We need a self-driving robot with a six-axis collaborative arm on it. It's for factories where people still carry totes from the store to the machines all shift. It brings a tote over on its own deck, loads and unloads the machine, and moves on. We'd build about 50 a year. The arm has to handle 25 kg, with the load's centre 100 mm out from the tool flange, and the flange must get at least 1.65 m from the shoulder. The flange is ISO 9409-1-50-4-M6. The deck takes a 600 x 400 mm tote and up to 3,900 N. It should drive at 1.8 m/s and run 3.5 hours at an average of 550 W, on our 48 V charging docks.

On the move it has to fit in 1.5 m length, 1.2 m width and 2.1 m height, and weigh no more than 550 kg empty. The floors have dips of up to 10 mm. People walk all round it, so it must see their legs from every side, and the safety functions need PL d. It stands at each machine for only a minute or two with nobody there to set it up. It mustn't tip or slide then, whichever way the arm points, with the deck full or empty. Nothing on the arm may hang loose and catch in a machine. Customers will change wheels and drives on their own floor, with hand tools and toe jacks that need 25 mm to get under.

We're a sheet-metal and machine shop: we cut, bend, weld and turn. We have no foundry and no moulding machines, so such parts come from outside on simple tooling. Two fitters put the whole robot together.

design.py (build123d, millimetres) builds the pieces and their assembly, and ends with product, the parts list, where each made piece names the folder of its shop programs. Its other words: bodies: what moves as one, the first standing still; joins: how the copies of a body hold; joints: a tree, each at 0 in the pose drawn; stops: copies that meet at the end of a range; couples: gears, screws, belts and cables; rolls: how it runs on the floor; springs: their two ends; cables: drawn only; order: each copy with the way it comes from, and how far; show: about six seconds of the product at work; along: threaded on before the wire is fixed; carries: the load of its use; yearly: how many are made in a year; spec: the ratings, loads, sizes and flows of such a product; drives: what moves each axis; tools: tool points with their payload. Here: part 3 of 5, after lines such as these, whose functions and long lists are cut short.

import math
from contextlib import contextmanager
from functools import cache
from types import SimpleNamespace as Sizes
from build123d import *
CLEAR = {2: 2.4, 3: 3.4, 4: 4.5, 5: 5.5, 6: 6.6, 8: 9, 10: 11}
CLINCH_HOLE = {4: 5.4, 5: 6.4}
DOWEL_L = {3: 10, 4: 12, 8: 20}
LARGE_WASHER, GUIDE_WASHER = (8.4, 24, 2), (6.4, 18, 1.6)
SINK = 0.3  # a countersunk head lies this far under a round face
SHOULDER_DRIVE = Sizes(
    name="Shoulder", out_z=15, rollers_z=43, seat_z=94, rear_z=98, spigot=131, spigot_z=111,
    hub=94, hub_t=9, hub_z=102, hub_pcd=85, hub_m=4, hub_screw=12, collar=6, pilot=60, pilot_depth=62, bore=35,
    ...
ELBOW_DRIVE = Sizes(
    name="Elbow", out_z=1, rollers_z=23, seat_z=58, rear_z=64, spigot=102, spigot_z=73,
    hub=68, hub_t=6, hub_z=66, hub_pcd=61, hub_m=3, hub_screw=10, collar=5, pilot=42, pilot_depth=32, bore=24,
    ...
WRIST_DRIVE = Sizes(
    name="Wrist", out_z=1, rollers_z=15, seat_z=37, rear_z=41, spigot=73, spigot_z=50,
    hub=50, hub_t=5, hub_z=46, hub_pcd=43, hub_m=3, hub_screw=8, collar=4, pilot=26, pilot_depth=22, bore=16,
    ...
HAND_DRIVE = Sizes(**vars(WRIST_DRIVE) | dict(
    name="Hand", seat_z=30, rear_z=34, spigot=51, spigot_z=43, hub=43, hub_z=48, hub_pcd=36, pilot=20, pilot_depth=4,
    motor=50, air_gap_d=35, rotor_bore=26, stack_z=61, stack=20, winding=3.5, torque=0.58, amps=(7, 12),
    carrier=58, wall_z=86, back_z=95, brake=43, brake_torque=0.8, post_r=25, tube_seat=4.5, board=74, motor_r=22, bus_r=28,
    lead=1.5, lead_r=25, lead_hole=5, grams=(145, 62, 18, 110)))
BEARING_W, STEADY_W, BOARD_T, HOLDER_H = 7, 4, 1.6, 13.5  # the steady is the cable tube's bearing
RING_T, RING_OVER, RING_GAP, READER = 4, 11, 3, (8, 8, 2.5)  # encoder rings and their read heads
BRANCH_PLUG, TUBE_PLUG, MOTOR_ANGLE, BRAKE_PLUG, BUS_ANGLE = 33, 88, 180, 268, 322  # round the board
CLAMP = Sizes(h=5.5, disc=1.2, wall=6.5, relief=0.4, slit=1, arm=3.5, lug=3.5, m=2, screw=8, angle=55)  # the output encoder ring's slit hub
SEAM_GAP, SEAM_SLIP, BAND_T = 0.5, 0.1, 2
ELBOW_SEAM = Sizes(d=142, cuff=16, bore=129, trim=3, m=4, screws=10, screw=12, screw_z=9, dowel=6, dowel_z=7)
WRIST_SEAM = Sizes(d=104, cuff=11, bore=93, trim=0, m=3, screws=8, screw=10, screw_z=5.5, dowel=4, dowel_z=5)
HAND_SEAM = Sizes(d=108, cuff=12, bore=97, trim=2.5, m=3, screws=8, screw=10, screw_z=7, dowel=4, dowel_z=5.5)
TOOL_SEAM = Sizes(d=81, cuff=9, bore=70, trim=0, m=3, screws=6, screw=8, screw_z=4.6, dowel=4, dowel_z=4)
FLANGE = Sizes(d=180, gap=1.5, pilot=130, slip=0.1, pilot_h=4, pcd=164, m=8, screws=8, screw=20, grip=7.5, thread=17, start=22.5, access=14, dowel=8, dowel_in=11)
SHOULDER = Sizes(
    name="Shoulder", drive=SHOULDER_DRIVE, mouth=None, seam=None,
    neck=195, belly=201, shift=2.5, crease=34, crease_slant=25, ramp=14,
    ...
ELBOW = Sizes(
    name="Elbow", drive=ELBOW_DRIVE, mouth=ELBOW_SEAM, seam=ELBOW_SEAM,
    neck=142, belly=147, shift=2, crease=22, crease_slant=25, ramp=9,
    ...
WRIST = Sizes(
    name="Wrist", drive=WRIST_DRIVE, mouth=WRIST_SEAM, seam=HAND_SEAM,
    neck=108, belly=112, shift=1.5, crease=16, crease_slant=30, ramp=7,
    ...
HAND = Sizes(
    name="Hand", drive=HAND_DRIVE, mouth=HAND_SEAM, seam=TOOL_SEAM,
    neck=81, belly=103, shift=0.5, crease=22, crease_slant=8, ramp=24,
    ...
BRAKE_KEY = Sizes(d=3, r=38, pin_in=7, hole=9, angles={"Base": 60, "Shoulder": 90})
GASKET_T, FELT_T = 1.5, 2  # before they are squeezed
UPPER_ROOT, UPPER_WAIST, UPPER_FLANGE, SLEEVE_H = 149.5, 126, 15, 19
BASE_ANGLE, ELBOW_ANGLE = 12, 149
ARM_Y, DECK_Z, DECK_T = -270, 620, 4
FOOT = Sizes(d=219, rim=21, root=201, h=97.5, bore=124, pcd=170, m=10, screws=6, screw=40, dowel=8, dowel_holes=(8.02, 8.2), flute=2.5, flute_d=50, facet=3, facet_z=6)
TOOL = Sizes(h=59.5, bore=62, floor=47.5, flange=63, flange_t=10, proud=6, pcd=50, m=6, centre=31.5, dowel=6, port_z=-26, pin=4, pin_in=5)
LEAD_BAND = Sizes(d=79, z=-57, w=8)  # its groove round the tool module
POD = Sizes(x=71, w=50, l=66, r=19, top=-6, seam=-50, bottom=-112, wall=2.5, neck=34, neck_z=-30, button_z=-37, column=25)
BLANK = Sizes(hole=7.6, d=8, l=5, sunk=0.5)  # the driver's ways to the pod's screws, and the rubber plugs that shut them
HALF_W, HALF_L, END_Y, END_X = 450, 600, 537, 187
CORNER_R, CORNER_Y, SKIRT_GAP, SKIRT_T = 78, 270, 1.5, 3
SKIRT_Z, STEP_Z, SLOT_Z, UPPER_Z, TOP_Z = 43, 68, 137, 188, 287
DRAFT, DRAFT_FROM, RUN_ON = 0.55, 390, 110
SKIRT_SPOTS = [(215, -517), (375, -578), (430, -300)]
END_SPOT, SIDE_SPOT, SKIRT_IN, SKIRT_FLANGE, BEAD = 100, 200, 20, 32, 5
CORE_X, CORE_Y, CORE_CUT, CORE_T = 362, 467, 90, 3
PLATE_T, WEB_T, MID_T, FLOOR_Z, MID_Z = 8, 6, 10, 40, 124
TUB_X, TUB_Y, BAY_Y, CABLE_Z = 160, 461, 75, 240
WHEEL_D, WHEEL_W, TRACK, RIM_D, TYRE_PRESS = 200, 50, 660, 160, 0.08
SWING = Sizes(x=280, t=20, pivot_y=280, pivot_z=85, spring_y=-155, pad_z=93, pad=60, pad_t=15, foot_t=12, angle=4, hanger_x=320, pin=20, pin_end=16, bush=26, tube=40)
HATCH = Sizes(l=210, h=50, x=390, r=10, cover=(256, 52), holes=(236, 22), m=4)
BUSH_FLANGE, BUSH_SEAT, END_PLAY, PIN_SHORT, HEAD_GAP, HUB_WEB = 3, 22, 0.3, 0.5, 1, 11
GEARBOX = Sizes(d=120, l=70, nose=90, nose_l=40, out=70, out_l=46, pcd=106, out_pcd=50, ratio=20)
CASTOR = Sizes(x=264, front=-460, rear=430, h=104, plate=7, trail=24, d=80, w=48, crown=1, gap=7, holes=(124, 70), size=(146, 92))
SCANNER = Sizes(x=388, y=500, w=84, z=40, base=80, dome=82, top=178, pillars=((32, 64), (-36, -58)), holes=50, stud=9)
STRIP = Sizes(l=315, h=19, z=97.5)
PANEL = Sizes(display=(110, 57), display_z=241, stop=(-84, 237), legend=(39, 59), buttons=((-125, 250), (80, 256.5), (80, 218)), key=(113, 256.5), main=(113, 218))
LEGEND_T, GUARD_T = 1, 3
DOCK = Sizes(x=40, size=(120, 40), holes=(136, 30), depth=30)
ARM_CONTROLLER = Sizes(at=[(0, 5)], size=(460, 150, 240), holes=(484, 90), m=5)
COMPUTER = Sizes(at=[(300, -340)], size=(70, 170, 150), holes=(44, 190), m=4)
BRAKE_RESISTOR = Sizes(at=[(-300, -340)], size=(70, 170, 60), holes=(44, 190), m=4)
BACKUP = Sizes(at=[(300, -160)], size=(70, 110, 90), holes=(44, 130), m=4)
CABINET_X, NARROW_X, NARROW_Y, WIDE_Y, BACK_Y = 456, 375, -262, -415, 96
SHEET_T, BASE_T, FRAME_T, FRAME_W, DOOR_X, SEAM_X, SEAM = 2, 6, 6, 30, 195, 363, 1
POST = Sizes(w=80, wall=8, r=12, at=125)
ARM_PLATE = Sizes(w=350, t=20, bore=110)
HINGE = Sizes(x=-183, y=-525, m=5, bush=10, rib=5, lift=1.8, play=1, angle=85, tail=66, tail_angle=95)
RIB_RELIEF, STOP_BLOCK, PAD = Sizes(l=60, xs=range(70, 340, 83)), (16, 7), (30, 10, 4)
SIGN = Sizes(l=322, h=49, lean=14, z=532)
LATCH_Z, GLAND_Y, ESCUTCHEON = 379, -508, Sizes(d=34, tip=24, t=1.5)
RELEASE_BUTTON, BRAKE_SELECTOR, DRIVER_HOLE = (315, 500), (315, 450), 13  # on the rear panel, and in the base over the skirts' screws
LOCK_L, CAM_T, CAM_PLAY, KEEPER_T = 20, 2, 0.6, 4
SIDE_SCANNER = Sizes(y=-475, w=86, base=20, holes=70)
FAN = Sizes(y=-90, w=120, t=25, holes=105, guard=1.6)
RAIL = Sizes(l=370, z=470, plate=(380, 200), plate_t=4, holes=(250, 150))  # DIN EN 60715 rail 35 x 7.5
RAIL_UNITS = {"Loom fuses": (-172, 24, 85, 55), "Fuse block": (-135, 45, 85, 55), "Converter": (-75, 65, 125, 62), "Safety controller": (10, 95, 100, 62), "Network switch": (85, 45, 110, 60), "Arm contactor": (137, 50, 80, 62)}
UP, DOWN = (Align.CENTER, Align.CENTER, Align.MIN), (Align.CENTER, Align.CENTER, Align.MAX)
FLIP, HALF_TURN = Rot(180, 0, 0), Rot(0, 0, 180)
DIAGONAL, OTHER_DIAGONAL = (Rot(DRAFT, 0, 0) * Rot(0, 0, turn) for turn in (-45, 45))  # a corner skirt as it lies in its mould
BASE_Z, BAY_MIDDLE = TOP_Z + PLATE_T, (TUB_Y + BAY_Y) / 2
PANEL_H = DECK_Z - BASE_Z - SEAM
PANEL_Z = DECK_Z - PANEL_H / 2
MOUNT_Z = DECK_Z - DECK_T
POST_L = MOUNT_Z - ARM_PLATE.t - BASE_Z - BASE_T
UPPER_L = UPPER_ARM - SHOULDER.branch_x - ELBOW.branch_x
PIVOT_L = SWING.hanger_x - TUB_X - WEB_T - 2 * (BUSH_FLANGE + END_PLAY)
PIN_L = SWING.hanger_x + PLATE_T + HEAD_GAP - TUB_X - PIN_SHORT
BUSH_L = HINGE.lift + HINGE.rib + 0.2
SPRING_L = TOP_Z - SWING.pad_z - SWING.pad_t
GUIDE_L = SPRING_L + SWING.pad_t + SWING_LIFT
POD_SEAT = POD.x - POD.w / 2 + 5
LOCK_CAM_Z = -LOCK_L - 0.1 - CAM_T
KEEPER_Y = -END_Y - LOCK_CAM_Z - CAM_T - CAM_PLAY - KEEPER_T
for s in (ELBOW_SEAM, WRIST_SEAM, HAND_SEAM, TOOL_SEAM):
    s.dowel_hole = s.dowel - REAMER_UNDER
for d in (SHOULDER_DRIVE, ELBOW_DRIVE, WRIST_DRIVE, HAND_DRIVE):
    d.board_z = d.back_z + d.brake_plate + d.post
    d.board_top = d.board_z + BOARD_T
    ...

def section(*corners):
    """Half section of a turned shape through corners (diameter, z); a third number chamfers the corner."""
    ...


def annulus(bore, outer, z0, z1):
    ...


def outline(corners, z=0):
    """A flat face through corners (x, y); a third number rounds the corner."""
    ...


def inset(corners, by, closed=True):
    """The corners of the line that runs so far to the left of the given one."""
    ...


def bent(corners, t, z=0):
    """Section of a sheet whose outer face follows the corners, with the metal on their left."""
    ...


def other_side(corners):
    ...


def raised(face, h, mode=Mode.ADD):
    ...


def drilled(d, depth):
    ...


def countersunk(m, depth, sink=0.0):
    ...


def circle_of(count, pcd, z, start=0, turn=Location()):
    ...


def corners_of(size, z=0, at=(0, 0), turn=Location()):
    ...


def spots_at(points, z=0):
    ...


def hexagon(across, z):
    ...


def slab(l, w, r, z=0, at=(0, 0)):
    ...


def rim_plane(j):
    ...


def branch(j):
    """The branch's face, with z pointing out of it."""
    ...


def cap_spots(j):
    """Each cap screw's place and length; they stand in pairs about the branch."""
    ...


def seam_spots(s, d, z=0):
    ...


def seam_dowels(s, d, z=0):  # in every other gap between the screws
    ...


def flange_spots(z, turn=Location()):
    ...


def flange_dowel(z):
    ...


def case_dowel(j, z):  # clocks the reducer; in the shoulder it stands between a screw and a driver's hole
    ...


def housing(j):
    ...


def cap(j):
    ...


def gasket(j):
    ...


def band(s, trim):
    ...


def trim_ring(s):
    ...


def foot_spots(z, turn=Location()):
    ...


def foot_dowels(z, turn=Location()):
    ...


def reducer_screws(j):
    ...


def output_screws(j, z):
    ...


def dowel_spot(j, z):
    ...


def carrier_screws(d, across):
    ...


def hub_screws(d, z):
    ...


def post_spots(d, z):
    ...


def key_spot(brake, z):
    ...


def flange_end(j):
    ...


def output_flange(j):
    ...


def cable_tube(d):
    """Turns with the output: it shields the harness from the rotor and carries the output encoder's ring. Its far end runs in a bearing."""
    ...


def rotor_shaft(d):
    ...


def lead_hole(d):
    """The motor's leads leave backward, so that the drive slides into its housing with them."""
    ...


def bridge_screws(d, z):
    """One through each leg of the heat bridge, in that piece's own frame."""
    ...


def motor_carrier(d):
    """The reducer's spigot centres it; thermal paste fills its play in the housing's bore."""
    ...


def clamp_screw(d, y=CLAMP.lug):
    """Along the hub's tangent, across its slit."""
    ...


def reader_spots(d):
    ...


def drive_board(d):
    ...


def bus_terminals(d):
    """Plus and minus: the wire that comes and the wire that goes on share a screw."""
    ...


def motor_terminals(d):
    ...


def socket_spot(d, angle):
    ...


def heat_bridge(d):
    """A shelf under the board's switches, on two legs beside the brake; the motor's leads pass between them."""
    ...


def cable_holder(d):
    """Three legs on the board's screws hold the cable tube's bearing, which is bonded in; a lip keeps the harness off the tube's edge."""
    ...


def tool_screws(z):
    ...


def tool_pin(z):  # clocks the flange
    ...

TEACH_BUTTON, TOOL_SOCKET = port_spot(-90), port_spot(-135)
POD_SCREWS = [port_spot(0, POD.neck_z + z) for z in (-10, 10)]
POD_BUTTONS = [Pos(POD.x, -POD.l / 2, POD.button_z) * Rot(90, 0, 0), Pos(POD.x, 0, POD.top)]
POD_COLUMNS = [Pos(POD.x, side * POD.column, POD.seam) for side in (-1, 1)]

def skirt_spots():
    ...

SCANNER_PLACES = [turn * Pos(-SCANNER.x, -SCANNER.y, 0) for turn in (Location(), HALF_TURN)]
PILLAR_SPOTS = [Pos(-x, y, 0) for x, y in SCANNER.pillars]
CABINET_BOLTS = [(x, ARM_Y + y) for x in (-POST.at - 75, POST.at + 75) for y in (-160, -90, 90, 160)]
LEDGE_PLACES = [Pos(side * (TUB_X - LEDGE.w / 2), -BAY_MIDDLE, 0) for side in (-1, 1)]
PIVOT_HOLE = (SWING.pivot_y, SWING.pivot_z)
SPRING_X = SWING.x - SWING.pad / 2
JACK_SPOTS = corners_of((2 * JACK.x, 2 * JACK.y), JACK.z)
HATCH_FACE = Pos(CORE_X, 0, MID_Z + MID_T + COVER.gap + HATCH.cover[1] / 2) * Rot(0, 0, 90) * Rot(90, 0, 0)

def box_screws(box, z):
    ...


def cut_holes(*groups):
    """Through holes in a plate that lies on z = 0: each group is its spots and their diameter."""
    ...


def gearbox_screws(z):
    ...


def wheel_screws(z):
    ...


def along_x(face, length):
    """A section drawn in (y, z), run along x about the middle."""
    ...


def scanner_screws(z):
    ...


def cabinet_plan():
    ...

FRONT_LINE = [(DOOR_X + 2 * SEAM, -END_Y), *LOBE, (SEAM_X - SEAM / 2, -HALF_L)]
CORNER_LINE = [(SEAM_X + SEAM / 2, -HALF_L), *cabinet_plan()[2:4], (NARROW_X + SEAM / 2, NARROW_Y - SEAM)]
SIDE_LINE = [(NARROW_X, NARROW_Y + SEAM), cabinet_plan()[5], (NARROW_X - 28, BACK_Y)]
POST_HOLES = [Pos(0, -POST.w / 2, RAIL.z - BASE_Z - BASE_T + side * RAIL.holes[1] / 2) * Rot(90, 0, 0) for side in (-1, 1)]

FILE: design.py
POST_SPOTS = corners_of((2 * POST.at, 2 * POST.at), 0, (0, ARM_Y))
DECK_SCREWS = [(side * x, y) for side in (-1, 1) for x, y in ((90, -520), (375, -582), (425, -400), (358, -180), (300, 78))]
REAR_SCREWS = [(side * (NARROW_X - 16), PANEL_Z + z) for side in (-1, 1) for z in (-120, 120)]
CABINET_UNITS = {"Arm controller": ARM_CONTROLLER, "Cell computer": COMPUTER, "Brake resistor": BRAKE_RESISTOR, "Back-up battery": BACKUP}
ANTENNAS = [(-250, PANEL_Z + 90), (250, PANEL_Z + 90)]


def door_notch(h):
    """Room for the door's edge as it swings in."""
    x, y, r = HINGE.x, HINGE.y, 9.15
    raised(outline([(x + 8, -END_Y - 2), (x + 2, y - r), (x - r, y - r, r), (x - r, y + 15, 1.5), (x - 18.5, y + 15, 1.5), (x - 18.5, -END_Y - 2)]), h, Mode.SUBTRACT)


def make_cabinet_base():
    with BuildPart() as base:
        raised(outline(inset(cabinet_plan(), SHEET_T)), BASE_T)
        door_notch(BASE_T)
        cut_holes(([Pos(0, ARM_Y)], 200), (POST_SPOTS, 12), (spots_at(CABINET_BOLTS), CLEAR[8]), ([Pos(HINGE.x, HINGE.y)], HINGE.m),
                  (spots_at([(x, y) for x, y in skirt_spots() if y < WIDE_Y]), DRIVER_HOLE), *[(box_screws(box, 0), box.m) for box in CABINET_UNITS.values()])
    return base.part


def make_top_frame():
    plan = cabinet_plan()
    with BuildPart() as frame:
        raised(outline(inset(plan, SHEET_T)), FRAME_T)
        raised(outline([(x, y, r or 8) for x, y, r in inset(plan, FRAME_W + SHEET_T)]), FRAME_T, Mode.SUBTRACT)
        raised(slab(70, 50, 10, at=(0, GLAND_Y + 3)), FRAME_T)
        door_notch(FRAME_T)
        cut_holes((spots_at(DECK_SCREWS), 4), ([Pos(HINGE.x, HINGE.y)], HINGE.m), ([Pos(0, GLAND_Y)], 32))
    return frame.part

def make_top_deck():
    with BuildPart() as deck:
        raised(outline(inset(cabinet_plan(), SHEET_T + 0.4)), DECK_T)
        door_notch(DECK_T)
        cut_holes(([Pos(0, ARM_Y)], FOOT.d + 1), ([Pos(0, GLAND_Y)], 20.2))
        with Locations(spots_at(DECK_SCREWS, DECK_T)):
            countersunk(4, DECK_T)
    return deck.part


def post_tube(drilled_for_plate):
    with BuildPart() as post:
        raised(slab(POST.w, POST.w, POST.r), POST_L)
        raised(slab(POST.w - 2 * POST.wall, POST.w - 2 * POST.wall, POST.r - POST.wall), POST_L, Mode.SUBTRACT)
        if drilled_for_plate:
            with Locations(POST_HOLES):
                drilled(5, POST.wall)
    return post.part


def make_front_post():
    return post_tube(True)


def make_rear_post():
    return post_tube(False)


def make_arm_plate():
    with BuildPart() as plate:
        raised(slab(ARM_PLATE.w, ARM_PLATE.w, 20), ARM_PLATE.t)
        cut_holes(([Location()], ARM_PLATE.bore), (foot_spots(0), CLEAR[FOOT.m]), (foot_dowels(0), FOOT.dowel))
    return plate.part


def make_front_panel():
    with BuildPart() as panel:
        raised(bent(FRONT_LINE, SHEET_T, -PANEL_H / 2), PANEL_H)
    return panel.part


SIDE_FACE = Pos(CABINET_X, SIDE_SCANNER.y, 0) * Rot(0, 90, 0)


def side_scanner_screws(z, turn=Location()):
    return corners_of((SIDE_SCANNER.holes, SIDE_SCANNER.holes), z, turn=turn)


def make_corner_panel():
    with BuildPart() as panel:
        raised(bent(CORNER_LINE, SHEET_T, -PANEL_H / 2), PANEL_H)
        with Locations([SIDE_FACE * s for s in side_scanner_screws(0)]):
            drilled(CLINCH_HOLE[4], 4)
        with Locations(SIDE_FACE):
            drilled(16, 4)
    return panel.part


FAN_FACE = Pos(NARROW_X, FAN.y, 0) * Rot(0, 90, 0)


def fan_screws(z, turn=Location()):
    return corners_of((FAN.holes, FAN.holes), z, turn=turn)


def make_side_panel():
    with BuildPart() as panel:
        raised(bent(SIDE_LINE, SHEET_T, -PANEL_H / 2), PANEL_H)
        with Locations([FAN_FACE * s for s in fan_screws(0)]):
            drilled(CLEAR[4], 4)
        with BuildSketch(Plane(FAN_FACE)):  # fan grille
            for x in range(-45, 46, 10):
                with Locations((x, 0)):
                    SlotOverall(2 * math.sqrt(54 ** 2 - x ** 2), 6, rotation=90)
        extrude(amount=-4, mode=Mode.SUBTRACT)
        with Locations([Pos(x, BACK_Y, z - PANEL_Z) * Rot(-90, 0, 0) for x, z in REAR_SCREWS if x > 0]):
            drilled(CLINCH_HOLE[5], 4)
    return panel.part


def make_rear_panel():
    with BuildPart() as panel:
        raised(slab(2 * NARROW_X - 4, PANEL_H, 2, at=(0, PANEL_Z)), SHEET_T)
        cut_holes((spots_at(REAR_SCREWS), CLEAR[5]), (spots_at(ANTENNAS), 16.2), (spots_at([RELEASE_BUTTON]), 19.2), (spots_at([BRAKE_SELECTOR]), 22.3))
    return panel.part


def sign_outline(play=0.0):
    l, h = SIGN.l / 2 - play, SIGN.h / 2 - play
    return outline([(-l, -h), (l - SIGN.lean, -h), (l, h), (SIGN.lean - l, h)])


def make_door():
    """Lies flat, with y the height and its outer face up."""
    with BuildPart() as door:
        raised(slab(2 * DOOR_X, PANEL_H, 1, at=(0, PANEL_Z)), SHEET_T)
        raised(Pos(0, SIGN.z) * sign_outline(), SHEET_T, Mode.SUBTRACT)
        cut_holes(([Pos(0, LATCH_Z)], 19.2))
    return door.part


def make_sign():
    with BuildPart() as sign:
        raised(sign_outline(0.2), SHEET_T)
    return sign.part


def make_door_rib():
    """About the hinge's axis. It stiffens the door's edge, and its tail meets a block when the door is open."""
    y, end = SHEET_T - END_Y - HINGE.y, DOOR_X - HINGE.x - 10
    tail = [(Rot(0, 0, HINGE.tail_angle) * Pos(r, 0)).position for r in (HINGE.tail - STOP_BLOCK[0] - 3, HINGE.tail)]
    inner = [(end, y + 5, 2), (230, y + 11), (12, y + 11, 6), (8, 14, 10), *[(p.X, p.Y) for p in tail]]
    with BuildPart() as rib:
        raised(outline([(-8.5, y), (end, y), *inner, (-12, tail[1].Y, 2), (-12, 8, 10), (-8.5, 0, 10)]), HINGE.rib)
        for x in RIB_RELIEF.xs:  # it is stitch-welded on the lands between these
            raised(slab(RIB_RELIEF.l, 4, 1, at=(x, y - 1)), HINGE.rib, Mode.SUBTRACT)
        cut_holes(([Location()], HINGE.bush + 0.2))
    return rib.part


def make_door_stop():
    l, w = STOP_BLOCK
    with BuildPart() as block:
        raised(slab(l, w, 1, at=(-l / 2, -w / 2)), PLATE_T)
    return block.part


def make_door_pad():
    """Squeezed by a third between keeper and rib, it holds the door out against the lock's cam."""
    with BuildPart() as pad:
        Box(*PAD, align=UP)
    return pad.part


def make_door_bush():
    with BuildPart() as bush:
        revolve(section((CLEAR[HINGE.m], 0), (15, 0), (15, HINGE.lift), (HINGE.bush, HINGE.lift), (HINGE.bush, BUSH_L, 0.3), (CLEAR[HINGE.m], BUSH_L)))
    return bush.part


def make_keeper():
    top = LATCH_Z - 24
    with BuildPart() as keeper:
        raised(outline([(-25, BASE_Z + BASE_T), (25, BASE_Z + BASE_T), (14, top, 5), (-14, top, 5)]), KEEPER_T)
    return keeper.part


def make_lock_barrel():
    """Its flange is a drop that points up."""
    r = ESCUTCHEON.d / 2
    x, y = r * math.sqrt(1 - (r / ESCUTCHEON.tip) ** 2), r ** 2 / ESCUTCHEON.tip
    with BuildPart() as barrel_:
        revolve(section((13.1, -LOCK_L), (19, -LOCK_L), (19, 0), (28, 0), (28, 5, 2), (13.1, 5)))
        revolve(annulus(19, ESCUTCHEON.d, 0, ESCUTCHEON.t))
        raised(outline([(-x, y), (x, y), (0, ESCUTCHEON.tip, 2)]), ESCUTCHEON.t)
    return barrel_.part


def make_lock_plug():
    with BuildPart() as plug:
        revolve(section((0, LOCK_CAM_Z + CAM_T), (13, LOCK_CAM_Z + CAM_T), (13, 8, 1), (0, 8)))
        with Locations((0, 0, LOCK_CAM_Z + 0.2)):
            Box(6, 6, 1.8, align=UP)
        with Locations(Pos(0, 0, LOCK_CAM_Z) * FLIP):
            drilled(4, 10)
        with Locations((0, 0, 8)):
            Box(1.5, 8, 6, mode=Mode.SUBTRACT)
    return plug.part


def make_lock_cam():
    with BuildPart() as cam:
        with BuildSketch(Plane.XY.offset(LOCK_CAM_Z)):
            SlotCenterPoint((0, -13.5), (0, 0), 16)
            Rectangle(6.05, 6.05, mode=Mode.SUBTRACT)
        extrude(amount=CAM_T)
    return cam.part


def make_gland():
    with BuildPart() as gland:
        revolve(section((11, -11), (20, -11), (20, 0), (25, 0), (21, 8), (21, 12), (25, 13), (25, 24), (22, 24), (23, 32, 3), (0, 32), (0, 26), (11, 26)))
        raised(hexagon(25, 0), 7)
        raised(hexagon(24, 13), 9)
        with Locations((0, 0, 26)):
            drilled(11, 40)
    return gland.part


def make_side_scanner():
    s = SIDE_SCANNER
    with BuildPart() as scanner:
        raised(slab(s.w, s.w, 8), s.base)
        revolve(section((0, s.base), (62, s.base), (48, 53), (53, 54), (53, 57, 1), (0, 57)))
        with Locations(side_scanner_screws(s.base)):
            drilled(CLEAR[4], s.base)
    return scanner.part


def make_scanner_guard():
    """Its x points down: a cradle under the scanner's head, with a window through both sides."""
    s, end = SIDE_SCANNER, 66
    with BuildPart() as guard:
        revolve(section((77, s.base), (83, s.base), (83, end, 3), (0, end), (0, end - 3), (77, end - 3)))
        split(bisect_by=Plane.YZ.offset(-9))
        add(Plane.XZ.offset(-50) * Solid.extrude(outline([(-3, 27), (34, 27, 11), (34, 52, 11), (-3, 52)]), (0, 0, 100)), mode=Mode.SUBTRACT)
        raised(slab(s.w, s.w, 8, s.base), GUARD_T)
        with Locations((0, 0, s.base + GUARD_T)):
            drilled(64, GUARD_T)
        with Locations(side_scanner_screws(s.base + GUARD_T)):
            drilled(CLEAR[4], GUARD_T)
    return guard.part


def make_fan():
    with BuildPart() as fan:
        raised(slab(FAN.w, FAN.w, 6), FAN.t)
        with Locations((0, 0, FAN.t)):
            drilled(114, FAN.t)
        Cylinder(21, FAN.t, align=UP)
        with Locations(circle_of(7, 78, FAN.t / 2, turn=Rot(35, 0, 0))):
            Box(41, 26, 1.5)
        with Locations(fan_screws(FAN.t)):
            drilled(CLEAR[4], FAN.t)
    return fan.part


def make_finger_guard():
    """Rings on a cross, whose ends are eyes for the fan's screws."""
    with BuildPart() as guard:
        with BuildSketch():
            for r in range(58, 8, -8):
                Circle(r)
                Circle(r - FAN.guard, mode=Mode.SUBTRACT)
            for angle in (-45, 45):
                Rectangle(FAN.holes * math.sqrt(2), 3, rotation=angle)
            with Locations(fan_screws(0)):
                Circle(4.5)
                Circle(CLEAR[4] / 2, mode=Mode.SUBTRACT)
        extrude(amount=FAN.guard)
    return guard.part


def make_antenna():
    with BuildPart() as antenna:
        revolve(section((0, -12), (16, -12), (16, 0), (50, 0), (46, 16, 4), (0, 16)))
    return antenna.part


def make_mounting_plate():
    with BuildPart() as plate:
        raised(slab(*RAIL.plate, 5), RAIL.plate_t)
        cut_holes((corners_of(RAIL.holes), CLEAR[5]), (rail_screws(0), 4))
    return plate.part


def rail_screws(z):
    return spots_at([(-70, 0), (0, 0), (70, 0)], z)


def make_din_rail():
    half = [(12.5, 1), (12.5, 7.5), (17.5, 7.5), (17.5, 6.5), (13.5, 6.5), (13.5, 0)]
    with BuildPart() as rail:
        add(along_x(outline(half + other_side(half)), RAIL.l))
        cut_holes((rail_screws(0), CLEAR[4]))
    return rail.part


def make_rail_unit(w, h, depth):
    """A bought module that clips over the rail's two lips."""
    half = [(17.8, 4), (16.8, 6), (16.8, 6.5), (17.5, 6.5), (17.5, 7.5)]
    with BuildPart() as unit:
        raised(slab(w, h, 2, 4), depth - 12)
        raised(slab(w, 45, 2, depth - 8), 12)
        add(along_x(outline(half + other_side(half)), w), mode=Mode.SUBTRACT)
    return unit.part


# ---------------------------------------------------------------- the made pieces of each size of joint

def make_shoulder_housing():
    return housing(SHOULDER)


def make_shoulder_cap():
    return cap(SHOULDER)


def make_shoulder_gasket():
    return gasket(SHOULDER)


def make_shoulder_output_flange():
    return output_flange(SHOULDER)


def make_elbow_housing():
    return housing(ELBOW)


def make_elbow_cap():
    return cap(ELBOW)


def make_elbow_gasket():
    return gasket(ELBOW)


def make_elbow_output_flange():
    return output_flange(ELBOW)


def make_wrist_housing():
    return housing(WRIST)


def make_wrist_cap():
    return cap(WRIST)


def make_wrist_gasket():
    return gasket(WRIST)


def make_wrist_output_flange():
    return output_flange(WRIST)


def make_hand_housing():
    return housing(HAND)


def make_hand_cap():
    return cap(HAND)


def make_hand_gasket():
    return gasket(HAND)


def make_hand_output_flange():
    return output_flange(HAND)


def make_shoulder_rotor_shaft():
    return rotor_shaft(SHOULDER_DRIVE)


def make_shoulder_motor_carrier():
    return motor_carrier(SHOULDER_DRIVE)


def make_shoulder_cable_tube():
    return cable_tube(SHOULDER_DRIVE)


def make_shoulder_drive_board():
    return drive_board(SHOULDER_DRIVE)


def make_shoulder_cable_holder():
    return cable_holder(SHOULDER_DRIVE)


def make_shoulder_heat_bridge():
    return heat_bridge(SHOULDER_DRIVE)


def make_elbow_rotor_shaft():
    return rotor_shaft(ELBOW_DRIVE)


def make_elbow_motor_carrier():
    return motor_carrier(ELBOW_DRIVE)


def make_elbow_cable_tube():
    return cable_tube(ELBOW_DRIVE)


def make_elbow_drive_board():
    return drive_board(ELBOW_DRIVE)


def make_elbow_cable_holder():
    return cable_holder(ELBOW_DRIVE)


def make_elbow_heat_bridge():
    return heat_bridge(ELBOW_DRIVE)


def make_wrist_rotor_shaft():
    return rotor_shaft(WRIST_DRIVE)


def make_wrist_motor_carrier():
    return motor_carrier(WRIST_DRIVE)


def make_wrist_cable_tube():
    return cable_tube(WRIST_DRIVE)


def make_wrist_drive_board():
    return drive_board(WRIST_DRIVE)


def make_wrist_cable_holder():
    return cable_holder(WRIST_DRIVE)


def make_wrist_heat_bridge():
    return heat_bridge(WRIST_DRIVE)


def make_hand_rotor_shaft():
    return rotor_shaft(HAND_DRIVE)


def make_hand_motor_carrier():
    return motor_carrier(HAND_DRIVE)


def make_hand_cable_tube():
    return cable_tube(HAND_DRIVE)


def make_hand_drive_board():
    return drive_board(HAND_DRIVE)


def make_hand_cable_holder():
    return cable_holder(HAND_DRIVE)


def make_hand_heat_bridge():
    return heat_bridge(HAND_DRIVE)


def make_elbow_band():
    return band(ELBOW_SEAM, ELBOW_SEAM.trim)


def make_wrist_band():
    return band(WRIST_SEAM, WRIST_SEAM.trim)


def make_hand_band():
    return band(HAND_SEAM, HAND_SEAM.trim)


def make_tool_band():
    return band(TOOL_SEAM, TOOL_SEAM.trim)


def make_lead_band():
    """Under size, so that it grips its groove; a gripper's lead is tucked under it."""
    with BuildPart() as ring:
        revolve(annulus(LEAD_BAND.d - 1.5, LEAD_BAND.d + 2 * BAND_T, 0, LEAD_BAND.w))
    return ring.part


def make_elbow_trim_ring():
    return trim_ring(ELBOW_SEAM)


def make_upper_arm_trim_ring():
    return trim_ring(ELBOW_SEAM)


def make_hand_trim_ring():
    return trim_ring(HAND_SEAM)


def make_seam_ring():
    """Felt, squeezed by a quarter: it wipes the gap at the base and at the shoulder."""
    with BuildPart() as ring:
        revolve(annulus(FLANGE.d, SHOULDER.branch - 1, 0, FELT_T))
    return ring.part


# ---------------------------------------------------------------- putting it together

PLACES, BODIES, JOINS, ORDER, STANDARD = {}, {"platform": []}, [], [[]], {}
JOINTS, COUPLES, DRIVES, STOPS, SPRINGS, WHEELS = [], [], [], [], [], []
ABOVE, BELOW, FRONT, BEHIND, HERE = (0, 0, 1), (0, 0, -1), (0, -1, 0), (0, 1, 0), Location()


def xyz(vector):
    return [round(c, 6) + 0.0 for c in vector]


def point(at, *local):
    return xyz((at * Pos(*local)).position)


def way(at, local=ABOVE):
    return xyz(((at * Pos(local)).position - at.position).normalized())


def each(at, spots):
    return [at * spot for spot in spots]


def put(name, places, body="platform", come=ABOVE, travel=60, **joins):
    """The next step: copies of a piece come to their places, each along a way in its own frame. Gives their names."""
    copies, steps = [], {}
    for at in places if isinstance(places, list) else [places]:
        PLACES.setdefault(name, []).append(at)
        copies.append(f"{name}-{len(PLACES[name])}")
        steps.setdefault(tuple(way(at, come)), []).append(copies[-1])
    BODIES.setdefault(body, []).extend(copies)
    JOINS.extend([copy, other, kind] for kind, others in joins.items() for other in others for copy in copies)
    ORDER[-1] += [{"put": names, "from": list(along), "travel": travel} for along, names in steps.items()]
    return copies


def and_then(*moves):
    """The last step's way leads on round corners, to the outside."""
    step = ORDER[-1].pop()
    ORDER[-1].append({"put": step["put"], "path": [xyz(Vector(step["from"]) * step["travel"]), *map(list, moves)]})


@contextmanager
def aside(name, at=HERE, come=ABOVE, travel=100):
    """What is put inside is built on the bench, and then comes as one."""
    ORDER.append([])
    yield
    steps = ORDER.pop()
    ORDER[0].append({"group": name, "steps": steps})
    ORDER[-1].append({"put": ["@" + name], "from": way(at, come), "travel": travel})


@contextmanager
def as_unit():
    """The parts of one bought unit come in one step."""
    ORDER.append([])
    yield
    steps = ORDER.pop()
    ORDER[-1].append({**steps[0], "put": [copy for step in steps for copy in step["put"]]})


def standard(kind, norm, size, places, body="platform", **step):
    STANDARD[f"{kind} {size}"] = {"bought": f"{norm} {size}"}
    return put(f"{kind} {size}", places, body, **step)


def cap_screws(m, length, places, body="platform", travel=0):
    return standard("Cap screw", "ISO4762", f"M{m}x{length}", places, body, travel=travel or length + 2)


def sunk_screws(m, length, places, body="platform"):
    return standard("Countersunk screw", "ISO10642", f"M{m}x{length}", places, body, travel=length + 2)


def dowels(d, places, body, into):
    return standard("Dowel", "ISO2338", f"{d}x{DOWEL_L[d]}", places, body, travel=DOWEL_L[d], press=into)


def diamond_pin(d, place, body, into):
    return put(f"Diamond pin {d}", place, body, travel=20, press=into)


def clinch_nuts(m, places, sheet):
    return standard("Clinch nut", "CLINCH", f"M{m}", places, travel=5, press=sheet)


def panel_nut(m, face, t, body="platform"):
    return put(f"Panel nut M{m}", face * Pos(0, 0, -t) * FLIP, body, travel=50)


def hinge(name, on, moves, at, axis=ABOVE, **more):
    JOINTS.append({"name": name, "type": "hinge", "on": on, "moves": moves, "at": point(at, 0, 0, 0), "axis": way(at, axis), **more})


def across(x):
    """The frame of a plate that stands along the platform: x runs backward, y is up."""
    return Location(Plane.YZ.offset(x))


def facing(y):
    """The frame of a plate that faces the front: x runs to the right, y is up."""
    return Location(Plane.XZ.offset(-y))


def bolt_down(name, box, z, length, come=ABOVE, travel=320, screws_from=0):
    put(name, spots_at(box.at, z), come=come, travel=travel)
    cap_screws(box.m, length, box_screws(box, z + 3), travel=screws_from)


def weld_chassis():
    floor = put("Battery floor", Pos(0, 0, FLOOR_Z))
    webs = put("Web", [across(-TUB_X - WEB_T), across(TUB_X)], come=BEHIND, weld=floor)
    for web, at in zip(webs, LEDGE_PLACES):
        put("Ledge", at * Pos(0, 0, FLOOR_Z + WEB_T), come=BELOW, weld=[web])
    for under, ys in (([], (-BAY_Y, WEB_T - TUB_Y)), (floor, (BAY_Y + WEB_T, TUB_Y))):
        put("Bulkhead", [facing(y) for y in ys], come=BEHIND, travel=260, weld=webs + under)
    mid = put("Mid plate", Pos(0, 0, MID_Z), travel=180, weld=webs)
    put("Hanger", [across(SWING.hanger_x), across(-SWING.hanger_x - PLATE_T)], come=FRONT, weld=mid)
    walls = [copy for turn in ENDS for copy in put("Core wall", turn * Pos(0, 0, MID_Z + MID_T), travel=170, weld=mid)]
    for turn, wall in zip(ENDS, walls):
        put("Slot cover", turn * Pos(0, 0, (SLOT_Z + UPPER_Z) / 2), come=FRONT, weld=[wall])
        clinch_nuts(HATCH.m, each(turn * HATCH_FACE, corners_of(HATCH.holes, -CORE_T, turn=FLIP)), [wall])
    put("Castor pad", [Pos(sign * CASTOR.x, CASTOR.front, CASTOR.h) for _, sign in SIDES], come=BELOW, weld=mid)
    for spot in JACK_SPOTS:
        put("Jack foot", spot, come=BELOW, weld=put("Jack post", spot * Pos(0, 0, PLATE_T), come=BELOW, weld=mid))
    put("Top plate", Pos(0, 0, TOP_Z), weld=webs + walls)


def fit_wheel_drive(side, sign):
    swing, wheel, rotor = f"{side} swing", f"{side} wheel", f"{side} rotor"
    outward = Rot(0, 0, 90 * sign) * Rot(90, 0, 0)
    axle, seat = Pos(sign * SWING.x, 0, WHEEL_D / 2) * outward, Pos(sign * SPRING_X, SWING.spring_y, 0)
    pivot = Pos(sign * (SWING.hanger_x + PLATE_T), *PIVOT_HOLE) * outward
    guide = put("Spring guide", seat * Pos(0, 0, TOP_Z), come=BELOW, travel=260)
    sunk_screws(8, 20, seat * Pos(0, 0, BASE_Z))
    spring = put("Wheel spring", seat * Pos(0, 0, TOP_Z - SPRING_L), come=BELOW, travel=260)
    with aside(f"{side} wheel drive", come=BELOW, travel=200):
        arm = put("Swing arm", across(sign * (SWING.x + SWING.t / 2) - SWING.t / 2), swing)
        pad = put("Spring pad", seat * Pos(0, 0, SWING.pad_z), swing, FRONT, weld=arm)
        put("Castor foot", Pos(sign * CASTOR.x, CASTOR.rear, CASTOR.h), swing, BELOW, weld=arm)
        bore = pivot * Pos(0, 0, -PLATE_T - BUSH_FLANGE - END_PLAY - PIVOT_L)
        tube = put("Pivot tube", bore, swing, travel=140, weld=arm)
        put("Pivot bush", [bore * FLIP, bore * Pos(0, 0, PIVOT_L)], swing, travel=25, press=tube)
        with as_unit():
            put("Gearbox case", axle, swing, BELOW)
            output = put("Gearbox output", axle, wheel)
            motor = put("Wheel motor case", axle, swing) + put("Wheel motor rotor", axle, rotor)
        cap_screws(6, 30, each(axle, gearbox_screws(SWING.t)), swing)
        with aside(wheel, axle, travel=HATCH.x - CORE_X):
            tyre = put("Tyre", axle, wheel, press=put("Wheel hub", axle, wheel))
        cap_screws(8, 25, each(axle, wheel_screws(GEARBOX.out_l + HUB_WEB)), wheel)
    put("Pivot pin", pivot * Pos(0, 0, HEAD_GAP), travel=185)
    inner_end, lower_end = pivot * Pos(0, 0, HEAD_GAP - PIN_L - PIN_SHORT) * FLIP, seat * Pos(0, 0, TOP_Z - GUIDE_L) * FLIP
    washers = put("Large washer", [inner_end, lower_end], travel=10)
    cap_screws(8, 16, [end * Pos(0, 0, LARGE_WASHER[2]) for end in (inner_end, lower_end)])
    hinge(swing, "platform", swing, Pos(pivot.position), (1, 0, 0), range=[-SWING.angle, SWING.angle])
    hinge(wheel, swing, wheel, Pos(axle.position), (1, 0, 0))
    hinge(rotor, swing, rotor, Pos(axle.position), (1, 0, 0))
    STOPS.extend([{"joint": swing, "at": -SWING.angle, "between": pad + guide}, {"joint": swing, "at": SWING.angle, "between": pad + washers[1:]}])
    SPRINGS.append({"copy": spring[0], "from": ["platform", point(seat, 0, 0, TOP_Z)], "to": [swing, point(seat, 0, 0, TOP_Z - SPRING_L)]})
    COUPLES.append({"follows": rotor, "drive": wheel, "ratio": GEARBOX.ratio, "between": motor[1:] + output, "unit": True})
    DRIVES.append({"joint": wheel, "by": motor, "rated": 45, "peak": 120, "speed": 1260, "brake": True})
    WHEELS.append([wheel, tyre[0]])


def fit_castor(name, x, y, body):
    at = Pos(x, y, 0)
    axle = at * Pos(0, CASTOR.trail, CASTOR.d / 2)
    hinge(name, body, name, at * Pos(0, 0, CASTOR.h - CASTOR.plate))
    with as_unit():
        put("Castor plate", at, body, BELOW, 130)
        put("Castor fork", at, name)
        for side, sign in SIDES:
            wheel = f"{name} {side} wheel"
            WHEELS.append([wheel, *put("Castor wheel", axle * Rot(0, 90 * sign, 0) * Pos(0, 0, CASTOR.gap / 2), wheel)])
            hinge(wheel, name, wheel, axle * Pos(sign * (CASTOR.gap + CASTOR.w) / 2, 0, 0), (1, 0, 0))
    cap_screws(8, 16, corners_of(CASTOR.holes, CASTOR.h - CASTOR.plate, (x, y), FLIP), body)


def on_face(skirt, x, z):
    return skirt * Pos(x, 0, z) * Rot(90, 0, 0)


def fit_stop_button(face, panel):
    put("Stop legend", face, travel=5, glue=panel)
    with as_unit():
        put("Stop button body", face * Pos(0, 0, LEGEND_T))
        put("Stop button head", face * Pos(0, 0, LEGEND_T))
    panel_nut(22, face, SHEET_T)


def fit_skirts():
    for turn in ENDS:
        put("Wheel cover", turn * HATCH_FACE, travel=100)
        standard("Button screw", "ISO7380", f"M{HATCH.m}x8", each(turn * HATCH_FACE, corners_of(HATCH.holes, SHEET_T)), travel=10)
        for name, diagonal in (("corner", DIAGONAL), ("scanner corner", OTHER_DIAGONAL)):
            put(f"Lower {name}", turn * diagonal.inverse(), come=way(Rot(DRAFT, 0, 0), FRONT), travel=260)
    for number, end in enumerate(END_FACES, 1):
        with aside(f"light strip {number}", end, FRONT):
            skirt, face = put("Lower end skirt", end), on_face(end, 0, STRIP.z) * Pos(0, 0, -SKIRT_T)
            put("Diffuser", face, travel=10, glue=put("Light bar", face, come=BELOW, travel=10, glue=skirt))
    put("Lower side skirt", SIDE_FACES, come=FRONT, travel=100)
    for x, y in skirt_spots():
        sunk_screws(4, 10, Pos(x, y, SLOT_Z))
        and_then((x / 3, y / 3, 0))
    for number, at in enumerate(SCANNER_PLACES, 1):
        put("Scanner pillar", each(at, PILLAR_SPOTS), come=BELOW, travel=110)
        under = SCANNER.z - PLATE_T
        with aside(f"scanner {number}", come=BELOW, travel=160):
            with as_unit():
                put("Scanner base", at)
                put("Scanner dome", at)
            put("Scanner plate", at * Pos(0, 0, under), come=BELOW)
            sunk_screws(5, 16, each(at, scanner_screws(under)))
        sunk_screws(5, 16, [at * spot * Pos(0, 0, under) * FLIP for spot in PILLAR_SPOTS])
    for number, turn in enumerate(ENDS, 1):
        for name, sign in (("corner", 1), ("scanner corner", -1)):
            with aside(f"upper {name} {number}", turn, (sign, -1, 0), 260):
                skirt = put(f"Upper {name}", turn * (DIAGONAL if sign > 0 else OTHER_DIAGONAL).inverse())
                put("Insert", [turn * Pos(sign * x, y, TOP_Z - SKIRT_T) * FLIP for x, y in SKIRT_SPOTS], travel=6, press=skirt)
    for name, at, spot in (("Operator panel", END_FACES[0], END_SPOT), ("Dock panel", END_FACES[1], END_SPOT), *[("Upper side skirt", at, SIDE_SPOT) for at in SIDE_FACES]):
        with aside(f"{name} {len(PLACES.get(name, [])) + 1}", at, FRONT):
            panel = put(name, at)
            clinch_nuts(5, [at * Pos(x, SKIRT_IN, TOP_Z - SHEET_T) * FLIP for x in (-spot, spot)], panel)
            if name == "Operator panel":
                put("Display", on_face(at, 0, PANEL.display_z), come=BELOW, travel=90, glue=panel)
                for control, m, spots in (("Push button", 19, PANEL.buttons), ("Key switch", 22, [PANEL.key]), ("Main switch", 22, [PANEL.main])):
                    for face in (on_face(at, *xz) for xz in spots):
                        put(control, face)
                        panel_nut(m, face, SHEET_T)
            if name == "Dock panel":
                face = on_face(at, DOCK.x, PANEL.display_z)
                put("Charging contacts", face, come=BELOW, travel=90)
                cap_screws(4, 10, each(face, corners_of(DOCK.holes)))
            if spot == END_SPOT:
                fit_stop_button(on_face(at, *PANEL.stop), panel)
    for length, into_inserts in ((16, True), (12, False)):
        sunk_screws(5, length, spots_at([(x, y) for x, y in skirt_spots() if ((abs(x), -abs(y)) in SKIRT_SPOTS) == into_inserts], BASE_Z))

def fit_cabinet():
    floor, inside = BASE_Z + BASE_T, Pos(0, 0, -SHEET_T) * FLIP
    with aside("cabinet", travel=30):
        base = put("Cabinet base", Pos(0, 0, BASE_Z))
        posts = put("Front post", each(Pos(0, 0, floor), POST_SPOTS[0::2]), weld=base) + put("Rear post", each(Pos(0, 0, floor), POST_SPOTS[1::2]), weld=base)
        put("Arm plate", Pos(0, ARM_Y, MOUNT_Z - ARM_PLATE.t), weld=posts)
        keeper = put("Keeper", facing(KEEPER_Y + KEEPER_T), come=BEHIND, weld=base)
        block = Pos(HINGE.x, HINGE.y) * Rot(0, 0, HINGE.tail_angle - HINGE.angle) * Pos(HINGE.tail, 0)
        stops = put("Door stop", block * Pos(0, 0, floor), weld=base)
        panels = []
        for sign, at in ((1, Pos(0, 0, PANEL_Z)), (-1, Pos(0, 0, PANEL_Z) * Rot(0, 180, 0))):
            front, corner, side = (put(name, at, come=(0, 0, sign), travel=340, weld=base) for name in ("Front panel", "Corner panel", "Side panel"))
            clinch_nuts(4, each(at * SIDE_FACE, side_scanner_screws(-SHEET_T, FLIP)), corner)
            clinch_nuts(5, [at * Pos(x, BACK_Y, z - PANEL_Z) * Rot(-90, 0, 0) * inside for x, z in REAR_SCREWS if x > 0], side)
            panels += front + corner + side
        frame = put("Top frame", Pos(0, 0, MOUNT_Z - FRAME_T), travel=20, weld=panels)
        stops += put("Door stop", block * Pos(0, 0, MOUNT_Z - FRAME_T - PLATE_T), come=BELOW, travel=20, weld=frame)
    put("Door pad", facing(KEEPER_Y) * Pos(0, floor + 1 + PAD[1] / 2), travel=10, glue=keeper)
    cap_screws(8, 16, spots_at(CABINET_BOLTS, floor))
    standard("Dowel", "ISO2338", f"{FOOT.dowel}x24", each(FOOT_AT, foot_dowels(-14)), travel=20, press=["Arm plate-1"])
    put("Foot", FOOT_AT)
    for spot in foot_spots(-ARM_PLATE.t, FLIP):
        cap_screws(FOOT.m, FOOT.screw, FOOT_AT * spot)
        and_then((-spot.position.X, 0, 0), (0, 550, 0))
    bolt_down("Arm controller", ARM_CONTROLLER, floor, 8, BEHIND, 200)
    bolt_down("Cell computer", COMPUTER, floor, 8)
    bolt_down("Brake resistor", BRAKE_RESISTOR, floor, 8)
    bolt_down("Back-up battery", BACKUP, floor, 8)
    with aside("switchboard", BOARD_AT, travel=200):
        put("Mounting plate", BOARD_AT)
        rail = put("DIN rail", RAIL_AT)
        cap_screws(4, 6, each(RAIL_AT, rail_screws(1)))
        for name, (x, *_) in RAIL_UNITS.items():
            put(name, RAIL_AT * Pos(x, 0, 0), travel=10, snap=rail)
    cap_screws(5, 10, each(BOARD_AT, corners_of(RAIL.holes, RAIL.plate_t)))
    for face in FAN_FACES:
        put("Fan", face * Pos(0, 0, -SHEET_T - FAN.t), come=BELOW, travel=40)
        cap_screws(4, 35, each(face, fan_screws(0)))
        behind = face * Pos(0, 0, -SHEET_T - FAN.t) * FLIP
        put("Finger guard", behind, travel=20)
        standard("Lock nut", "ISO10511", "M4", each(behind, fan_screws(FAN.guard)), travel=15)
    for face in SCANNER_FACES:
        put("Side scanner", face)
        put("Scanner guard", face)
        cap_screws(4, 30, each(face, side_scanner_screws(SIDE_SCANNER.base + GUARD_T)))
    with aside("door leaf", DOOR_AT):
        door = put("Door", DOOR_AT, "door")
        ribs = put("Door rib", [Pos(HINGE.x, HINGE.y, z) for z in (floor + HINGE.lift, MOUNT_Z - FRAME_T - HINGE.lift - HINGE.play - HINGE.rib)], "door", BEHIND, weld=door)
        put("Door bush", DOOR_PIVOTS, come=BELOW, travel=12)
        sign = DOOR_AT * Pos(0, SIGN.z)
        put("Sign", sign, "door", travel=10, glue=put("Sign light", sign, "door", BELOW, 10, glue=door))
        lock = DOOR_AT * Pos(0, LATCH_Z, SHEET_T)
        with as_unit():
            put("Lock barrel", lock, "door")
            put("Lock plug", lock, "lock")
        panel_nut(19, lock, SHEET_T, "door")
    for end in DOOR_PIVOTS:
        cap_screws(HINGE.m, 12, end * Pos(0, 0, BUSH_L))
        and_then((0, 40, 0), (-40, 0, 0), (0, 0, 340))
    put("Lock cam", lock, "lock", BELOW, 35)
    and_then((250, 0, 0), (0, 0, 300))
    cap_screws(4, 8, lock * Pos(0, 0, LOCK_CAM_Z) * FLIP, "lock", 35)
    and_then((250, 0, 0), (0, 0, 300))
    hinge("door", "platform", "door", DOOR_PIVOTS[0], BELOW, range=[0, HINGE.angle], after={"lock": 90}, holds_by="hand")
    hinge("lock", "door", "lock", lock, range=[0, 90], holds_by=["Lock plug-1", "Lock barrel-1"])
    STOPS.extend([{"joint": "door", "at": 0, "between": door + base}, {"joint": "door", "at": HINGE.angle, "between": ribs[:1] + stops[:1]}])
    with aside("deck", travel=120):
        put("Top deck", Pos(0, 0, MOUNT_Z))
        put("Cable gland", Pos(0, GLAND_Y, DECK_Z))
        panel_nut(20, Pos(0, GLAND_Y, DECK_Z), DECK_T)
    sunk_screws(4, 8, spots_at(DECK_SCREWS, DECK_Z))
    back = [Pos(x, BACK_Y + SHEET_T, z) * Rot(-90, 0, 0) for x, z in REAR_SCREWS + ANTENNAS]
    with aside("back", come=BEHIND):
        put("Rear panel", facing(BACK_Y + SHEET_T))
        for face in back[len(REAR_SCREWS):]:
            put("Antenna", face)
            panel_nut(16, face, SHEET_T)
        for control, m, (x, z) in (("Push button", 19, RELEASE_BUTTON), ("Brake selector", 22, BRAKE_SELECTOR)):
            face = Pos(x, BACK_Y + SHEET_T, z) * Rot(-90, 0, 0)
            put(control, face)
            panel_nut(m, face, SHEET_T)
    cap_screws(5, 8, back[:len(REAR_SCREWS)])


def build_joint(a, come, travel):
    """One joint, built on the bench from the reducer out, and brought to the arm without its cap."""
    j, d, at, out, rotor = a.j, a.j.drive, a.at, a.out, f"{a.name} rotor"
    with aside(a.name, at, come, travel):
        case = put(f"{j.name} housing", at, a.case)
        diamond_pin(j.m, at * case_dowel(j, d.seat_z) * FLIP, a.case, case)
        if not j.mouth:
            dowels(FLANGE.dowel, at * branch(j) * flange_dowel(-FLANGE.dowel_in), a.case, case)
        with aside(f"{a.name} drive", at, BELOW, d.board_z + 30):
            with as_unit():
                put(f"{j.reducer} reducer case", at, a.case)
                output = put(f"{j.reducer} reducer output", out, a.output)
                generator = put(f"{j.reducer} wave generator", at, rotor)
            shaft = put(f"{d.name} rotor shaft", at, rotor, travel=20)
            cap_screws(d.hub_m, d.hub_screw, each(at, hub_screws(d, d.hub_z + d.collar)), rotor)
            magnets = put(f"{d.name} rotor", at, rotor, travel=d.board_z, glue=shaft)
            with aside(f"{a.name} stator", at, travel=d.board_z):
                carrier = put(f"{d.name} motor carrier", at, a.case)
                stator = put(f"{d.name} stator", at, a.case, BELOW, d.wall_z, glue=carrier)
                put(f"{d.name} lead sleeve", at * lead_hole(d), a.case, travel=15, press=carrier)
                if a.brake in BRAKE_KEY.angles:
                    dowels(BRAKE_KEY.d, at * key_spot(a.brake, d.back_z - BRAKE_KEY.pin_in), a.case, carrier)
            sunk_screws(d.carrier_m, d.carrier_screw, each(at, carrier_screws(d, d.carrier - 2 * SINK)), a.case)
            with as_unit():
                put(f"{d.name} bearing outer ring", at, a.case, glue=carrier)
                put(f"{d.name} bearing inner ring", at, rotor, press=shaft)
            with as_unit():
                put(f"{a.brake} brake magnet", at, a.case)
                put(f"{a.brake} brake disc", at, rotor)
            put(f"{d.name} rotor encoder ring", at * Pos(0, 0, d.board_z - RING_GAP - RING_T), rotor, glue=shaft)
            put(f"{d.name} standoff", each(at, post_spots(d, d.back_z + d.brake_plate)), a.case)
        cap_screws(j.m, j.screw, each(at, reducer_screws(j)), a.case)
        with aside(f"{a.name} output", at, BELOW, d.tube_l + 20):
            a.flange = put(f"{j.name} output flange", out, a.output)
            diamond_pin(j.out_m, out * dowel_spot(j, d.out_z), a.output, a.flange)
            tube = put(f"{d.name} cable tube", at * Pos(0, 0, d.tube_z), a.output, travel=15, glue=a.flange)
            put(f"{d.name} harness sleeve", out * Pos(0, 0, d.out_z - j.floor) * FLIP, a.output, travel=25, press=a.flange)
        cap_screws(j.out_m, j.out_screw, each(out, output_screws(j, d.out_z - j.floor)), a.output)
        foot = at * Rot(0, 0, MOTOR_ANGLE) * Pos(0, 0, d.back_z)
        bridge = put(f"{d.name} heat bridge", foot, a.case)
        sunk_screws(d.post_m, d.bridge_screw, each(foot, bridge_screws(d, d.bridge_h)), a.case)
        put(f"{d.name} gap pad", foot * Pos(0, 0, d.bridge_h), a.case, travel=10, glue=bridge)
        with aside(f"{a.name} board", at):
            board = put(f"{d.name} drive board", at * Pos(0, 0, d.board_z), a.case)
            put("Encoder read head", each(at, reader_spots(d)), a.case, travel=5, solder=board)
            put(d.terminal.name, each(at, bus_terminals(d) + motor_terminals(d)), a.case, travel=10, solder=board)
            put("Signal socket", [at * socket_spot(d, angle) for angle in (BRANCH_PLUG, TUBE_PLUG)], a.case, travel=10, solder=board)
            put("Brake socket", at * socket_spot(d, BRAKE_PLUG), a.case, travel=10, solder=board)
        ring = at * Pos(0, 0, d.board_top + RING_GAP)
        put(f"{d.name} output encoder ring", ring, a.output, clamp=tube)
        cap_screws(CLAMP.m, CLAMP.screw, ring * clamp_screw(d), a.output)
        with aside(f"{a.name} steady", at):
            holder, seat = put(f"{d.name} cable holder", at * Pos(0, 0, d.board_top), a.case), at * Pos(0, 0, d.board_top + HOLDER_H - STEADY_W)
            with as_unit():
                put(f"{d.name} steady outer ring", seat, a.case, BELOW, 20, glue=holder)
                put(f"{d.name} steady inner ring", seat, a.output)
        cap_screws(d.post_m, d.holder_screw, each(at, post_spots(d, d.board_top + HOLDER_H)), a.case)
        if a.trim:
            put(f"{a.trim} trim ring", at * branch(j), a.case, travel=20, glue=case)
    hinge(a.name, a.parent, a.child, at, range=a.range)
    hinge(rotor, a.case, rotor, at * Pos(0, 0, d.stack_z))
    COUPLES.append({"follows": rotor, "drive": a.name, "ratio": -j.ratio if j.seam else j.ratio, "between": generator + output, "unit": True})
    DRIVES.append({"joint": a.name, "by": stator + magnets, "rated": j.rated, "peak": j.peak, "speed": a.speed, "brake": True})
    return case


def close_seam(s, mouth, body, name, spigot):
    """Cuff and spigot are a marked pair, whose dowel holes were drilled and reamed through both at once. The dowels go in first, and bring them back to that place."""
    outside = s.d - 2 * BAND_T - 2 * SINK
    put(f"Pull dowel {s.dowel}", each(mouth, seam_dowels(s, outside)), body, travel=15, press=spigot)
    sunk_screws(s.m, s.screw, each(mouth, seam_spots(s, outside)), body)
    ring = put(f"{name} band", mouth * Pos(0, 0, s.trim), body)
    ORDER[-1][-1] = {"put": ring, "in_place": "opened"}  # the band is endless: it is stretched over the link, and rolled off its cuff for service


def close_joint(a):
    put(f"{a.j.name} gasket", a.at * Location(rim_plane(a.j)), a.case, travel=80)
    put(f"{a.j.name} cap", a.at, a.case, travel=90)
    for spot, length in cap_spots(a.j):
        cap_screws(a.j.cap_m, length, a.at * spot, a.case)


def build_arm():
    bed = ["Foot-1"]
    dowels(FLANGE.dowel, FOOT_AT * Rot(0, 0, BASE_ANGLE) * flange_dowel(FOOT.h - FLANGE.dowel_in), "platform", bed)
    for a in (J1, J2):
        put("Seam ring", a.at * Pos(0, 0, -FLANGE.gap), a.parent, travel=10, glue=bed)
        bed = build_joint(a, ABOVE, 30)
        cap_screws(FLANGE.m, FLANGE.screw, each(a.at, flange_spots(FLANGE.grip - FLANGE.gap)), a.parent, SHOULDER.top)
    close_joint(J1)
    upper = put("Upper arm", UPPER_AT, J2.child)
    standard("Button screw", "ISO7380", f"M{FLANGE.m}x30", each(UPPER_AT, flange_spots(UPPER_FLANGE)), J2.child, travel=32)
    put("Shoulder sleeve", UPPER_AT * Pos(0, 0, UPPER_FLANGE), J2.child, travel=UPPER_L, glue=upper)  # a bead of silicone, which is cut for service
    spigot = upper
    for a, name in ((J3, "Elbow"), (J4, "Elbow"), (J5, "Wrist"), (J6, "Hand")):
        if a is J5:
            with aside("forearm", FOREARM_AT, BELOW, 30):
                spigot = put("Forearm", FOREARM_AT, J4.child)
                put("Elbow trim ring", mouth_after(J4), J4.child, travel=20, glue=spigot)
            close_seam(ELBOW_SEAM, mouth_after(J4), J4.child, "Elbow", J4.flange)
        build_joint(a, (-1, 0, 0), 30)
        close_seam(a.j.mouth, a.at * branch(a.j), a.case, name, spigot)
        spigot = a.flange
    hand = J6.child
    with aside("tool", TOOL_AT, BELOW, 30):
        put("Tool module", TOOL_AT, hand)
        with aside("tool flange", TOOL_AT, BELOW, 20):
            dowels(TOOL.pin, TOOL_FACE * tool_pin(TOOL.flange_t - TOOL.pin_in), hand, put("Tool flange", TOOL_FACE, hand))
        cap_screws(5, 16, each(TOOL_AT, tool_screws(-TOOL.floor)), hand, 70)
        put("Teach button", TOOL_AT * TEACH_BUTTON, hand, travel=20)
        put("Tool socket", TOOL_AT * TOOL_SOCKET, hand, travel=20)
        head = put("Camera head", TOOL_AT, hand, (1, 0, 0), 20)
        cap_screws(4, 20, each(TOOL_AT * Pos(POD_SEAT - TOOL_SEAM.d / 2, 0, 0), POD_SCREWS), hand, 70)
        put("Blanking plug", each(TOOL_AT * Pos(POD.x + POD.w / 2 - BLANK.sunk - TOOL_SEAM.d / 2, 0, 0), POD_SCREWS), hand, travel=10, press=head)
        put("Camera button", each(TOOL_AT, POD_BUTTONS), hand, travel=20, glue=head)
        with aside("camera", TOOL_AT, BELOW, 20):
            put("Camera", TOOL_AT * Pos(POD.x, 0, POD.bottom + POD.wall), hand, travel=70, glue=put("Camera body", TOOL_AT, hand))
        standard("Tapping screw", "TAPPING", "2.9x13", [TOOL_AT * spot * Pos(0, 0, -3) * FLIP for spot in POD_COLUMNS], hand, travel=80)
    close_seam(TOOL_SEAM, TOOL_AT, hand, "Tool", spigot)
    ring = put("Lead band", TOOL_AT * Pos(0, 0, LEAD_BAND.z), hand)
    ORDER[-1][-1] = {"put": ring, "in_place": "opened"}  # stretched over the tool flange
    for a in AXES[1:]:
        close_joint(a)


# ---- Where the axes, links and faces stand

def axis(number, j, at, turn, speed, travel=(-360, 360), trim=None, brake=None):
    """The shoulder's housings turn on their outputs; the others turn their outputs."""
    parent, child = f"link {number - 1}" if number > 1 else "platform", f"link {number}"
    case, output = (parent, child) if j.seam else (child, parent)
    return Sizes(name=f"J{number}", j=j, at=at, out=at * Rot(0, 0, turn), parent=parent, child=child, case=case, output=output, speed=speed, range=list(travel), trim=trim, brake=brake or j.drive.name)


def mouth_after(a):
    return a.out * Pos(0, 0, flange_end(a.j))


FOLD = 180 - ELBOW_ANGLE
FOOT_AT = Pos(0, ARM_Y, MOUNT_Z)
J1 = axis(1, SHOULDER, FOOT_AT * Pos(0, 0, FOOT.h + FLANGE.gap) * Rot(0, 0, 180 + BASE_ANGLE), 0, 100, (-360 - BASE_ANGLE, 360 - BASE_ANGLE), brake="Base")
